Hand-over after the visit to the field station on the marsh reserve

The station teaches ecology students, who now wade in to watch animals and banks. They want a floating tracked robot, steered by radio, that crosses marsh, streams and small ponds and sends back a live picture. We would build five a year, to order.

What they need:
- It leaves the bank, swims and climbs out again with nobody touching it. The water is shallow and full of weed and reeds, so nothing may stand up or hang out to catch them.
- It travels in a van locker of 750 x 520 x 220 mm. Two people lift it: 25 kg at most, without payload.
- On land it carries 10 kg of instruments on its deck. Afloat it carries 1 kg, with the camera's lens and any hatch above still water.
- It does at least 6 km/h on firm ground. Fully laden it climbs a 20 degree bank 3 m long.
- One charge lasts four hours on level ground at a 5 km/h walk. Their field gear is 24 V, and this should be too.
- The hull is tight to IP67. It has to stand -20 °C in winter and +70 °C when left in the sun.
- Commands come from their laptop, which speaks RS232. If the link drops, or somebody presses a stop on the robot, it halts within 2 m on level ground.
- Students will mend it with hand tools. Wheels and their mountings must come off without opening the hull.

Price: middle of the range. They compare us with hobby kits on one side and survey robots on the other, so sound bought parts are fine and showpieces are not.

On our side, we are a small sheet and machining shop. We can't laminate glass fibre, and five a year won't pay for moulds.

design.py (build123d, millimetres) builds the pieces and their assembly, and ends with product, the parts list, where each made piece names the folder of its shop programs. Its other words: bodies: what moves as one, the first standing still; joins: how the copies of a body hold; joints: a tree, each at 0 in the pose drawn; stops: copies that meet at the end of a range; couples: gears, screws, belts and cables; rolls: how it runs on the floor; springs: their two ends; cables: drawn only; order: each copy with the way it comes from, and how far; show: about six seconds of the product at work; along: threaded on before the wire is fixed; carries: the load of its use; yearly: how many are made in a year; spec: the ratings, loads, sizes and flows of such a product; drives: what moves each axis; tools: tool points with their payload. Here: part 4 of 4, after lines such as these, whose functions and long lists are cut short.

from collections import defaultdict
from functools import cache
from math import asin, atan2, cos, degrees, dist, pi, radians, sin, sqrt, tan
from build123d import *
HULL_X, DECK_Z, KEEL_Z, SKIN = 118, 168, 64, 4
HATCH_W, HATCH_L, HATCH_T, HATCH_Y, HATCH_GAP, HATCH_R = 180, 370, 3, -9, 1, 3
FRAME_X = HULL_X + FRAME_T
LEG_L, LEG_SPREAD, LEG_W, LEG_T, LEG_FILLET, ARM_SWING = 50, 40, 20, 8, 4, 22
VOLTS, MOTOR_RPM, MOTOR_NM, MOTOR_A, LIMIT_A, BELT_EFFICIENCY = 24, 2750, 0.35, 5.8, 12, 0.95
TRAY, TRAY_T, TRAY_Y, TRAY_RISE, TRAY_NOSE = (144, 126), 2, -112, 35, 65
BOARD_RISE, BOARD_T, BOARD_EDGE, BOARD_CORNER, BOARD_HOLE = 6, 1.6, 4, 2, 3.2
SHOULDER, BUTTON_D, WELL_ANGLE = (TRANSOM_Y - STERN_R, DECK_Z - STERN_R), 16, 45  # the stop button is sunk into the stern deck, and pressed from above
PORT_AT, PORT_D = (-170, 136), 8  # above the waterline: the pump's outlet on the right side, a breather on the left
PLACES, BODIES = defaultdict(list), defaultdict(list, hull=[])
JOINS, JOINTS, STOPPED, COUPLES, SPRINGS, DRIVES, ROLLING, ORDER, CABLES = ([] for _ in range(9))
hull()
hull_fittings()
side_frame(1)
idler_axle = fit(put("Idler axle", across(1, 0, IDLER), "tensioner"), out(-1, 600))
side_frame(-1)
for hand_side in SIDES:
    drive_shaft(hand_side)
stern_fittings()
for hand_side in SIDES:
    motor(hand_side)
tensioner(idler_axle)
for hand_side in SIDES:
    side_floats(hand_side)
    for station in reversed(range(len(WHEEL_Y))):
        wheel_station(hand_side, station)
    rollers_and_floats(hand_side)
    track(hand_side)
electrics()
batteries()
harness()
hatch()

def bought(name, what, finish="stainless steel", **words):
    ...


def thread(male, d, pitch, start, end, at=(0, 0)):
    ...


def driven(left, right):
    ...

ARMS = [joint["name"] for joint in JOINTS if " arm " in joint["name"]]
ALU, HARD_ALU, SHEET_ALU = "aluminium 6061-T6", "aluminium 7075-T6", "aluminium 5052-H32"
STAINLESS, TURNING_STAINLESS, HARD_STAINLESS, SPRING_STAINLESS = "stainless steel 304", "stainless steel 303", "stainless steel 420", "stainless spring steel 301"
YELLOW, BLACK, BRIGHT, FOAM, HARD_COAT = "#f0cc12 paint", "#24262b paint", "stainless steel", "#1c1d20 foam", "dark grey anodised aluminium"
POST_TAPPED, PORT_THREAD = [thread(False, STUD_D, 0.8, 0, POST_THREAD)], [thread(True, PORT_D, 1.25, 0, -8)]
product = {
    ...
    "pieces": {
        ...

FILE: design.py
        **bought("Radio modem", "RS232 radio modem 868 MHz 5 V 0.5 W with aerial", "dark grey plastic", material="ABS", grams=45),
        **bought("Video sender", "video transmitter 2.4 GHz 12 V 1.5 W with aerial", "aluminium", material=ALU, grams=30),
        **bought("Camera", "sealed miniature camera 12 V 0.6 W", "black plastic", material="ABS", grams=12),
        **bought("Pump", "diaphragm pump 12 V 3 W", "light grey plastic", material="PP", grams=65),
        **bought("Pump outlet", "hull outlet M8 with non-return valve, for 4 mm hose", "black plastic", material="PA6", threads=PORT_THREAD),
        **bought("Breather", "screw-in breather M8 with ePTFE membrane, IP68", "black plastic", material="PA6", threads=PORT_THREAD),
        **bought("Stop button", "latching stop button IP68, 16 mm, 24 V 2 A", "red plastic", material="PA6", grams=20, threads=[thread(True, BUTTON_D, 1, 0, -16)]),
        **bought("Main switch", "toggle switch 24 V 35 A", "black plastic", material="PA6", grams=30, threads=[thread(True, 12, 1, 0, 11)]),

        **bought("Relay", "relay 24 V 40 A with mounting tab", "black plastic", material="PA6", grams=35),
        **bought("Fuse holder", "blade fuse holder 32 V 40 A", "black plastic", material="PA6", grams=10), **bought("Fuse", "blade fuse 25 A", "white plastic", material="PA6", grams=2),
        **bought("Terminal block", "spring terminal block with top entry, 2 poles, 7.5 mm, 32 A", "green plastic", material="PA6", grams=5),
        **{f"{part} XH{poles}": {"bought": f"JST XH {part.lower()}, {poles} poles", "finish": "white plastic", "material": "PA6"} for part in ("Socket", "Plug") for poles in (2, 3, 4, 5, 6)},
        **bought("Tray standoff", "hexagon standoff M4x35, male and female", "brass", material="brass C360", threads=[thread(True, 4, 0.7, 0, -5), thread(False, 4, 0.7, TRAY_RISE, TRAY_RISE - 9)]),
        **bought("Board standoff", "hexagon standoff M3x6, male and female", "brass", material="brass C360", threads=[thread(True, 3, 0.5, 0, -6), thread(False, 3, 0.5, BOARD_RISE, 1)]),
        **bought("Stud", "STUD M5x15"), **bought("Insert M4", "INSERT M4x6", "brass"), **bought("Insert M3", "INSERT M3x4", "brass"), **bought("Tapping screw", "TAPPING 2.2x6.5"),
        **bought("Track screw", "ISO10642 M3x8", "#4a4a4c paint", material=STAINLESS),
        **{name: {"bought": f"{standard} {name.split()[-1]}", "finish": BRIGHT, "material": STAINLESS} for name in PLACES
           for kind, standard in (("Flat screw", "ISO10642"), ("Button screw", "ISO7380"), ("Cap screw", "ISO4762"), ("Hex bolt", "ISO4017"),
                                  ("Locknut", "ISO10511"), ("Washer", "ISO7089"), ("Clip", "DIN6799"))
           if name.startswith(kind)},
        **bought("Nut M3", "ISO4032 M3"), **bought("Nut M8x1", "ISO4035 M8x1"),
        **bought("Nut M12", "panel nut M12x1", threads=[thread(False, 12, 1, 0, 3)]), **bought("Nut M16", "panel nut M16x1", threads=[thread(False, BUTTON_D, 1, 0, 3)]),
        **bought("End washer M4", "washer 4.3x16x1"), **bought("End washer M6", "washer DIN 9021 6.4x18x1.6"),
    },
    "bodies": dict(BODIES),
    "joins": JOINS,  # threads that have no locknut or sealant get thread locker, which isn't listed
    "joints": JOINTS,
    "stops": STOPPED,
    "couples": COUPLES,
    "springs": SPRINGS,
    "drives": DRIVES,
    "tools": [{"on": "Hatch-1", "at": [0, HATCH_Y, DECK_Z], "payload_kg": 10}],  # on land only; afloat the limit is 1 kg
    "carries": [{"on": ["Hatch-1"], "newtons": 100}],
    "rolls": {"along": [0, -1, 0], "wheels": ROLLING},
    # Rails
    #   24 V power: two NiMH packs in series, 9 Ah -> 25 A fuse -> main switch -> 40 A relay -> both driver boards; 2.5 mm2, 12 A rated, 24 A with both drivers at their limit
    #   24 V control: main switch -> 2.5 mm2, which the 25 A fuse guards -> controller's terminal J1 -> 1.5 A fuse; 0.35 A; it also feeds the drivers' logic
    #   12 V: converter U4 on the controller, 1 A; video sender and camera 0.2 A, pump 0.25 A
    #   5 V: converter U3 on the controller, 1 A; processor and radio modem 0.15 A
    # Loads and inputs
    #   left and right motor: each its driver board's bridge, terminal J2, a pair of 1.5 mm2; 5.8 A rated; shunts limit it to 12 A, and after 5 s to 5.8 A
    #   driver boards: controller J5 and J6, six cores (24 V for the logic, enable, speed, direction, the bridge's thermistor, ground)
    #   braking: the drivers' logic lives on when the relay drops, and shorts the motors; that stops the robot within half a metre. There is no holding brake
    #   stop button: controller J7, two cores on the outer pins of three; it lies in series with the relay's coil (J8, two cores) and so cuts both drives
    #   thermal switch on each motor: controller J10 (right, five poles) and J11 (left, three poles), two cores each on the outer pins, in series with the stop button
    #   radio modem: controller J2, four cores with RS232; after 0.5 s without a command the controller drops the relay
    #   video sender: controller J3, two cores; camera: one cable from the sender with 12 V and video
    #   pump: transistor Q1 on the controller, J4, two cores; one hose from the strainer in the bilge, one to the outlet in the right side
    "cables": CABLES,
    "order": ORDER,
    "show": [{"move": driven(2, 2), "seconds": 1.8},
             {"move": driven(3, 1), "seconds": 1},
             {"move": {arm: ARM_SWING * 0.8 for arm in ARMS}, "seconds": 0.5}, {"move": {arm: 0 for arm in ARMS}, "seconds": 0.5},
             {"move": driven(4, 2), "seconds": 0.9},
             {"move": {"latch": 90}, "seconds": 0.4}, {"move": {"hatch": 110}, "seconds": 1}],
    "spec": {"grams": 20000, "volts": VOLTS, "run_hours": 4, "ip": 67,
             "flows": [{"of": "water", "bar": 0.1, "in": [25 - FRAME_X, *PORT_AT], "out": [-FRAME_X - 3, *PORT_AT], "bore": 2.5}]},
}
